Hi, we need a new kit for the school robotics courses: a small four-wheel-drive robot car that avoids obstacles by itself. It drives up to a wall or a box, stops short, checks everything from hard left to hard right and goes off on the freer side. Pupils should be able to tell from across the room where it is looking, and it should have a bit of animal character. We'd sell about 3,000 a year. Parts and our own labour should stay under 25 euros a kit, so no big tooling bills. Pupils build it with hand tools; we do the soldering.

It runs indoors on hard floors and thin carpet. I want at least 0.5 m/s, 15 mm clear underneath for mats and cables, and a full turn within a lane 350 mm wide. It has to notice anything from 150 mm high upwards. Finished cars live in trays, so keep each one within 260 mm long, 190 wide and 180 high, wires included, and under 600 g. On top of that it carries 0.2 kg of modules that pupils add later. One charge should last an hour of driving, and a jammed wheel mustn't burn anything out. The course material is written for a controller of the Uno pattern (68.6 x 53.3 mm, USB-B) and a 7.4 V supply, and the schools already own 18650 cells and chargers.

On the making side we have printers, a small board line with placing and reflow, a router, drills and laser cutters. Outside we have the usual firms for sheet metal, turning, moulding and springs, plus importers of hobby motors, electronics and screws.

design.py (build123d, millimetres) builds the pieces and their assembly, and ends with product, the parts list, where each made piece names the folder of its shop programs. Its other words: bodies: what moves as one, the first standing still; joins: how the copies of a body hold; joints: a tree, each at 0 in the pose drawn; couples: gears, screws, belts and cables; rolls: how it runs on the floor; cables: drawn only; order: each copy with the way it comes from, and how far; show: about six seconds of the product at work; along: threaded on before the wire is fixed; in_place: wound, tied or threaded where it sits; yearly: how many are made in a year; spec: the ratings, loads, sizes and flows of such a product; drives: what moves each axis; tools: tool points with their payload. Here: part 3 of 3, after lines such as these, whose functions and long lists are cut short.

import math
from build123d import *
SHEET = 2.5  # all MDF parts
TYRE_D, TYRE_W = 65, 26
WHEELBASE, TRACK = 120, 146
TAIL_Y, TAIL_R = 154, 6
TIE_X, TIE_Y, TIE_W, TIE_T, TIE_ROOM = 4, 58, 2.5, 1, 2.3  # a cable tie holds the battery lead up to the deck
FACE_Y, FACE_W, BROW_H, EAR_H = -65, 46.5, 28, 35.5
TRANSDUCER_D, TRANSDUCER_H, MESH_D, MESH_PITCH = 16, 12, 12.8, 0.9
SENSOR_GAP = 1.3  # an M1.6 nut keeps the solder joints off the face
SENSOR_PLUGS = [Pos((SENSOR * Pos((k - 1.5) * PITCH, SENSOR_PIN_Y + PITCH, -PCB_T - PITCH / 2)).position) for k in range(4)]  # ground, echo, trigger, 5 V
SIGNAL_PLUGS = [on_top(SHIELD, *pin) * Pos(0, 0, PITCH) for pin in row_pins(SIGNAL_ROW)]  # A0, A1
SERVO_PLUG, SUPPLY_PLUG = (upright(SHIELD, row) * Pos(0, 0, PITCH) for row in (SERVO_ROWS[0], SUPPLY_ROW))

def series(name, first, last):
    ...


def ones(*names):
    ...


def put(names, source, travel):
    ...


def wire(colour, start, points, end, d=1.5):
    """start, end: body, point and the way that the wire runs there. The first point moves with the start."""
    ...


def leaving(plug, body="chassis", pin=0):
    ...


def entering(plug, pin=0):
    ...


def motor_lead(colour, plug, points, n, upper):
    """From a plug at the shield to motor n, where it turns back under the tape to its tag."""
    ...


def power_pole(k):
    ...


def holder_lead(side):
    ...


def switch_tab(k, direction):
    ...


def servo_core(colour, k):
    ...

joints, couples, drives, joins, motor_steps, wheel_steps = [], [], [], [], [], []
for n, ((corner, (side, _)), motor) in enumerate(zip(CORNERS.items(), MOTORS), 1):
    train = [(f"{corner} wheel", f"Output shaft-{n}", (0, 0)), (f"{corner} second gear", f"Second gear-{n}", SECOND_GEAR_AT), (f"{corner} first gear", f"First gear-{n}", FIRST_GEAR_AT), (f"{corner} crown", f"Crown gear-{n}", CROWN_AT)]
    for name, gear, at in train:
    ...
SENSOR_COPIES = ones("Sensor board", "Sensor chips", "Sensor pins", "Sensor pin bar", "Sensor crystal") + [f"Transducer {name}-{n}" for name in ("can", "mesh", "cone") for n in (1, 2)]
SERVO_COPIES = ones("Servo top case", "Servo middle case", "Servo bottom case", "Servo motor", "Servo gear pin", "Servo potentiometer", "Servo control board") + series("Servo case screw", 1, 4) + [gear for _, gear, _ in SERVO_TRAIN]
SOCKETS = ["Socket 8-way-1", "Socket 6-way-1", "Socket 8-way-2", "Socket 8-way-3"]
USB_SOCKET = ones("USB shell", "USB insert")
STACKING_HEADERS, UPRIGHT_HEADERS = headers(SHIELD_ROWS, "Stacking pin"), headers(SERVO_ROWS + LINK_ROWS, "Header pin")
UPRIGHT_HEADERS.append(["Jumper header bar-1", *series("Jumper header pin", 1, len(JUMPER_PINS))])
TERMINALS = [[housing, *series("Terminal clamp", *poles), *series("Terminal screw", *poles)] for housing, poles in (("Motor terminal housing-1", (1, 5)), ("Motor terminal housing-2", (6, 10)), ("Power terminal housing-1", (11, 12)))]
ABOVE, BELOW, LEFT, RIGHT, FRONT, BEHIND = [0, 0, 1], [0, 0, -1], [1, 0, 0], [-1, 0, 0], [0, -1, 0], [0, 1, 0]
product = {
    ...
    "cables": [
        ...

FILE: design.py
        wire("red", leaving(SENSOR_PLUGS[2], "head"), [(0.8, -56.5, 142), (-2.8, -50, 147.5), (-7.3, -42, 153.5), (-9, -33, 157), (-2.7, -22, 152), (11, -10, 136.5), (27, 4, 112.5), (31.2, 5.3, 97.5)], entering(SIGNAL_PLUGS[0])),
        wire("#1a56b8", leaving(SENSOR_PLUGS[3], "head"), [(3.6, -56.5, 140.5), (1.5, -51, 144.5), (-0.8, -42, 149), (5.3, -32, 150), (21, -22, 145.2), (35, -13, 137.5), (44, -4, 124.5), (46, 5, 107.5)], entering(SUPPLY_PLUG, 2)),
        servo_core("#6b3a26", -1), servo_core("red", 0), servo_core("orange", 1),
        motor_lead("#a0785a", 3, [(-48, 11.2, 79.5), (-62.5, 19, 79), (-65, 25, 76.5), (-62, 33, 72), (-51.5, 43, 60.5), (-36.5, 54.5, 52.5), (-31, 57.5, 46), (-29, 53, 40)], 2, True),
        motor_lead("red", 2, [(-41.5, 15.2, 77), (-52, 18.5, 74.8), (-62, 25, 75.5), (-61.5, 32, 74), (-50, 44, 63.5), (-34, 54, 53), (-28.5, 56.5, 46), (-26.5, 54.5, 36), (-26, 49.5, 28.5)], 2, False),
        motor_lead("orange", 1, [(-34, 25.2, 77.5), (-39, 32, 70.5), (-36.5, 43, 60.5), (-32.5, 57.5, 52.5), (-32, 61.5, 46), (-29, 67.5, 40)], 4, True),
        motor_lead("#d9a514", 0, [(-37.5, 30.7, 77), (-41.2, 36.5, 70), (-39, 47, 59.5), (-33, 60, 53.5), (-29.3, 63.5, 46), (-26, 66, 36), (-26, 70.5, 28.5)], 4, False),
        motor_lead("black", 4, [(64.5, 18, 76.5), (65, 25.5, 67.5), (63.5, 35, 59), (60, 46.5, 52.5), (42, 54.5, 52), (32.5, 57, 50.5), (29.5, 56.5, 46.5), (28.5, 53, 40)], 1, True),
        motor_lead("white", 5, [(64, 22.5, 76.5), (63.5, 29, 67.5), (62, 38, 59.5), (58, 49.5, 54.5), (42, 57, 53), (30.5, 58.5, 51.5), (26.5, 57.5, 46), (26.5, 55, 35), (27, 49, 28.5)], 1, False),
        motor_lead("#1a3f9e", 6, [(65, 32, 76), (65.5, 38.5, 67.5), (63, 46.5, 55.5), (58.5, 55.5, 51), (44, 59.5, 49.5), (35.5, 60, 50), (31, 61.5, 46), (28.5, 67, 40)], 3, True),
        motor_lead("#2f9e6b", 7, [(65, 37.5, 76.5), (68, 43, 65.5), (65, 50.5, 55), (59, 59, 49), (44.5, 64, 50), (31.5, 64, 51), (27.5, 63, 46), (26.5, 65, 35), (27, 71, 28.5)], 3, False),
        wire("red", holder_lead(1), [(42.5, 139.5, 59.5), (46.5, 130.5, 58.5), (44.5, 115, 57.5), (38.5, 109, 55), (27, 106, 55), (20.5, 103, 50), (19, 100.5, 41), (16, 95, 25), (9.5, 87, 22)], switch_tab(1, 1), 1.6),
        wire("red", switch_tab(0, -1), [(0, 82, 23.5), (0, 77.3, 21.5), (0, 71.2, 25.4), (0, 68.1, 32), (0, 64.8, 38.9), (0, TIE_Y, 43.1), (-1, 51, 39.5), (-5, 45.5, 33.5), (-12, 43.8, 28), (-21.5, 50.5, 28.5), (-25, 56.5, 38.5), (-25, 58, 45.5), (-21, 54.5, 52), (-5, 32, 53.5), (9, 5.5, 54), (11.5, -5.5, 59), (7, -9.5, 67.5), (3, -12, 76), (-0.5, -8, 79.5)], power_pole(0), 1.6),
        wire("#8a6a3a", holder_lead(-1), [(43, 120, 58.5), (46, 111, 52.5), (45, 100, 49.5), (41, 85, 49), (30, 72, 49), (20, 62, 49), (19, 35, 50.5), (24, 4, 55), (24.2, -7, 59.9), (22, -11, 66.9), (16.5, -12, 73.5), (9, -11, 78.5), (5, -6.5, 79.5)], power_pole(1), 1.6),
    ],
    "order": [
        {"put": ["Deck-1"]},
        put(series("Servo post", 1, 2) + series("Board post", 1, 4), ABOVE, 20),
        put(series("Deck screw", 1, 4) + series("M3 washer", 1, 2), BELOW, 15),
        put(series("Post screw", 1, 2), BELOW, 15),
        put(series("Inner bracket", 1, 4), ABOVE, 35),
        # The motor, servo and sensor nuts are locked with a dab of varnish
        *motor_steps,
        put(ones("Cell holder", "Cell holder contacts"), ABOVE, 20),
        put(series("M3 screw", 5, 6), ABOVE, 30),
        put(series("M3 nut", 9, 10), BELOW, 15),
        put(ones("Switch housing", "Switch rocker"), ABOVE, 25),
        # Once soldered, the controller gets its clock fuses and bootloader through the ICSP header; the car's program follows over USB
        {"group": "controller", "steps": [{"put": ["Controller board-1"]}, put(SOCKETS + ["Power jack-1"], ABOVE, 15), put(USB_SOCKET, ABOVE, 15)]},
        put(["@controller"], ABOVE, 30),
        put(series("M3 washer", 5, 8), ABOVE, 20),
        put(series("M3 screw", 1, 4), ABOVE, 20),
        {"group": "shield", "steps": [{"put": ["Motor shield board-1"]}, *[put(unit, BELOW, 10) for unit in STACKING_HEADERS], *[put(unit, ABOVE, 15) for unit in UPRIGHT_HEADERS + TERMINALS], put(["Power jumper-1"], ABOVE, 12)]},
        put(["@shield"], ABOVE, 25),
        # The terminal screws are slack while the leads go in, and tightened after
        put(series("Ferrule", 1, 2), FRONT, 10),
        *[put([f"Motor plug housing-{n}", f"Motor plug pin-{n}"], RIGHT if n < 5 else LEFT, 12) for n in range(1, 9)],
        {"put": ["Cable tie-1"], "in_place": "wound"},
        {"group": "servo mount", "steps": [{"put": ["Servo plate-1"]}, put(SERVO_COPIES, BELOW, 20), put(series("Servo screw", 1, 2), ABOVE, 15), put(series("M2 nut", 1, 2), BELOW, 20)]},
        put(["@servo mount"], ABOVE, 30),
        put(series("M3 washer", 3, 4), ABOVE, 15),
        put(series("Post screw", 3, 4), ABOVE, 15),
        {"group": "base", "steps": [{"put": ["Head base-1"]}, put(["Horn-1"], BELOW, 10), put(series("Horn screw", 1, 2), ABOVE, 10)]},
        put(["@base"], ABOVE, 15),
        put(["Horn centre screw-1"], ABOVE, 15),
        {"group": "face", "steps": [{"put": ["Face-1"]}, put(series("Sensor screw", 1, 4), FRONT, 12), put(series("Sensor nut", 1, 4), BEHIND, 10), put(SENSOR_COPIES, BEHIND, 20), put(series("Sensor nut", 5, 8), BEHIND, 10)]},
        put(["@face"], ABOVE, 15),
        *[put([plug], ABOVE, 15) for plug in series("Jumper socket", 1, 6) + ones("Sensor supply plug", "Servo plug")],
        *wheel_steps,
        put(series("Cell", 1, 2), ABOVE, 25),
    ],
    "show": [
        {"move": {"roll": 160}, "seconds": 1.5},
        {"move": {"pan": 80}, "seconds": 0.8},
        {"move": {"pan": -80}, "seconds": 1.3},
        {"move": {"pan": 0}, "seconds": 0.7},
        {"move": {"roll": 0}, "seconds": 1.7},
    ],
    "spec": {
        "grams": 540,
        "size": [TRACK + TYRE_W, TAIL_Y - FACE_Y + TRANSDUCER_H - SHEET - SENSOR_GAP, None],
        "volts": 7.4,
    },
}
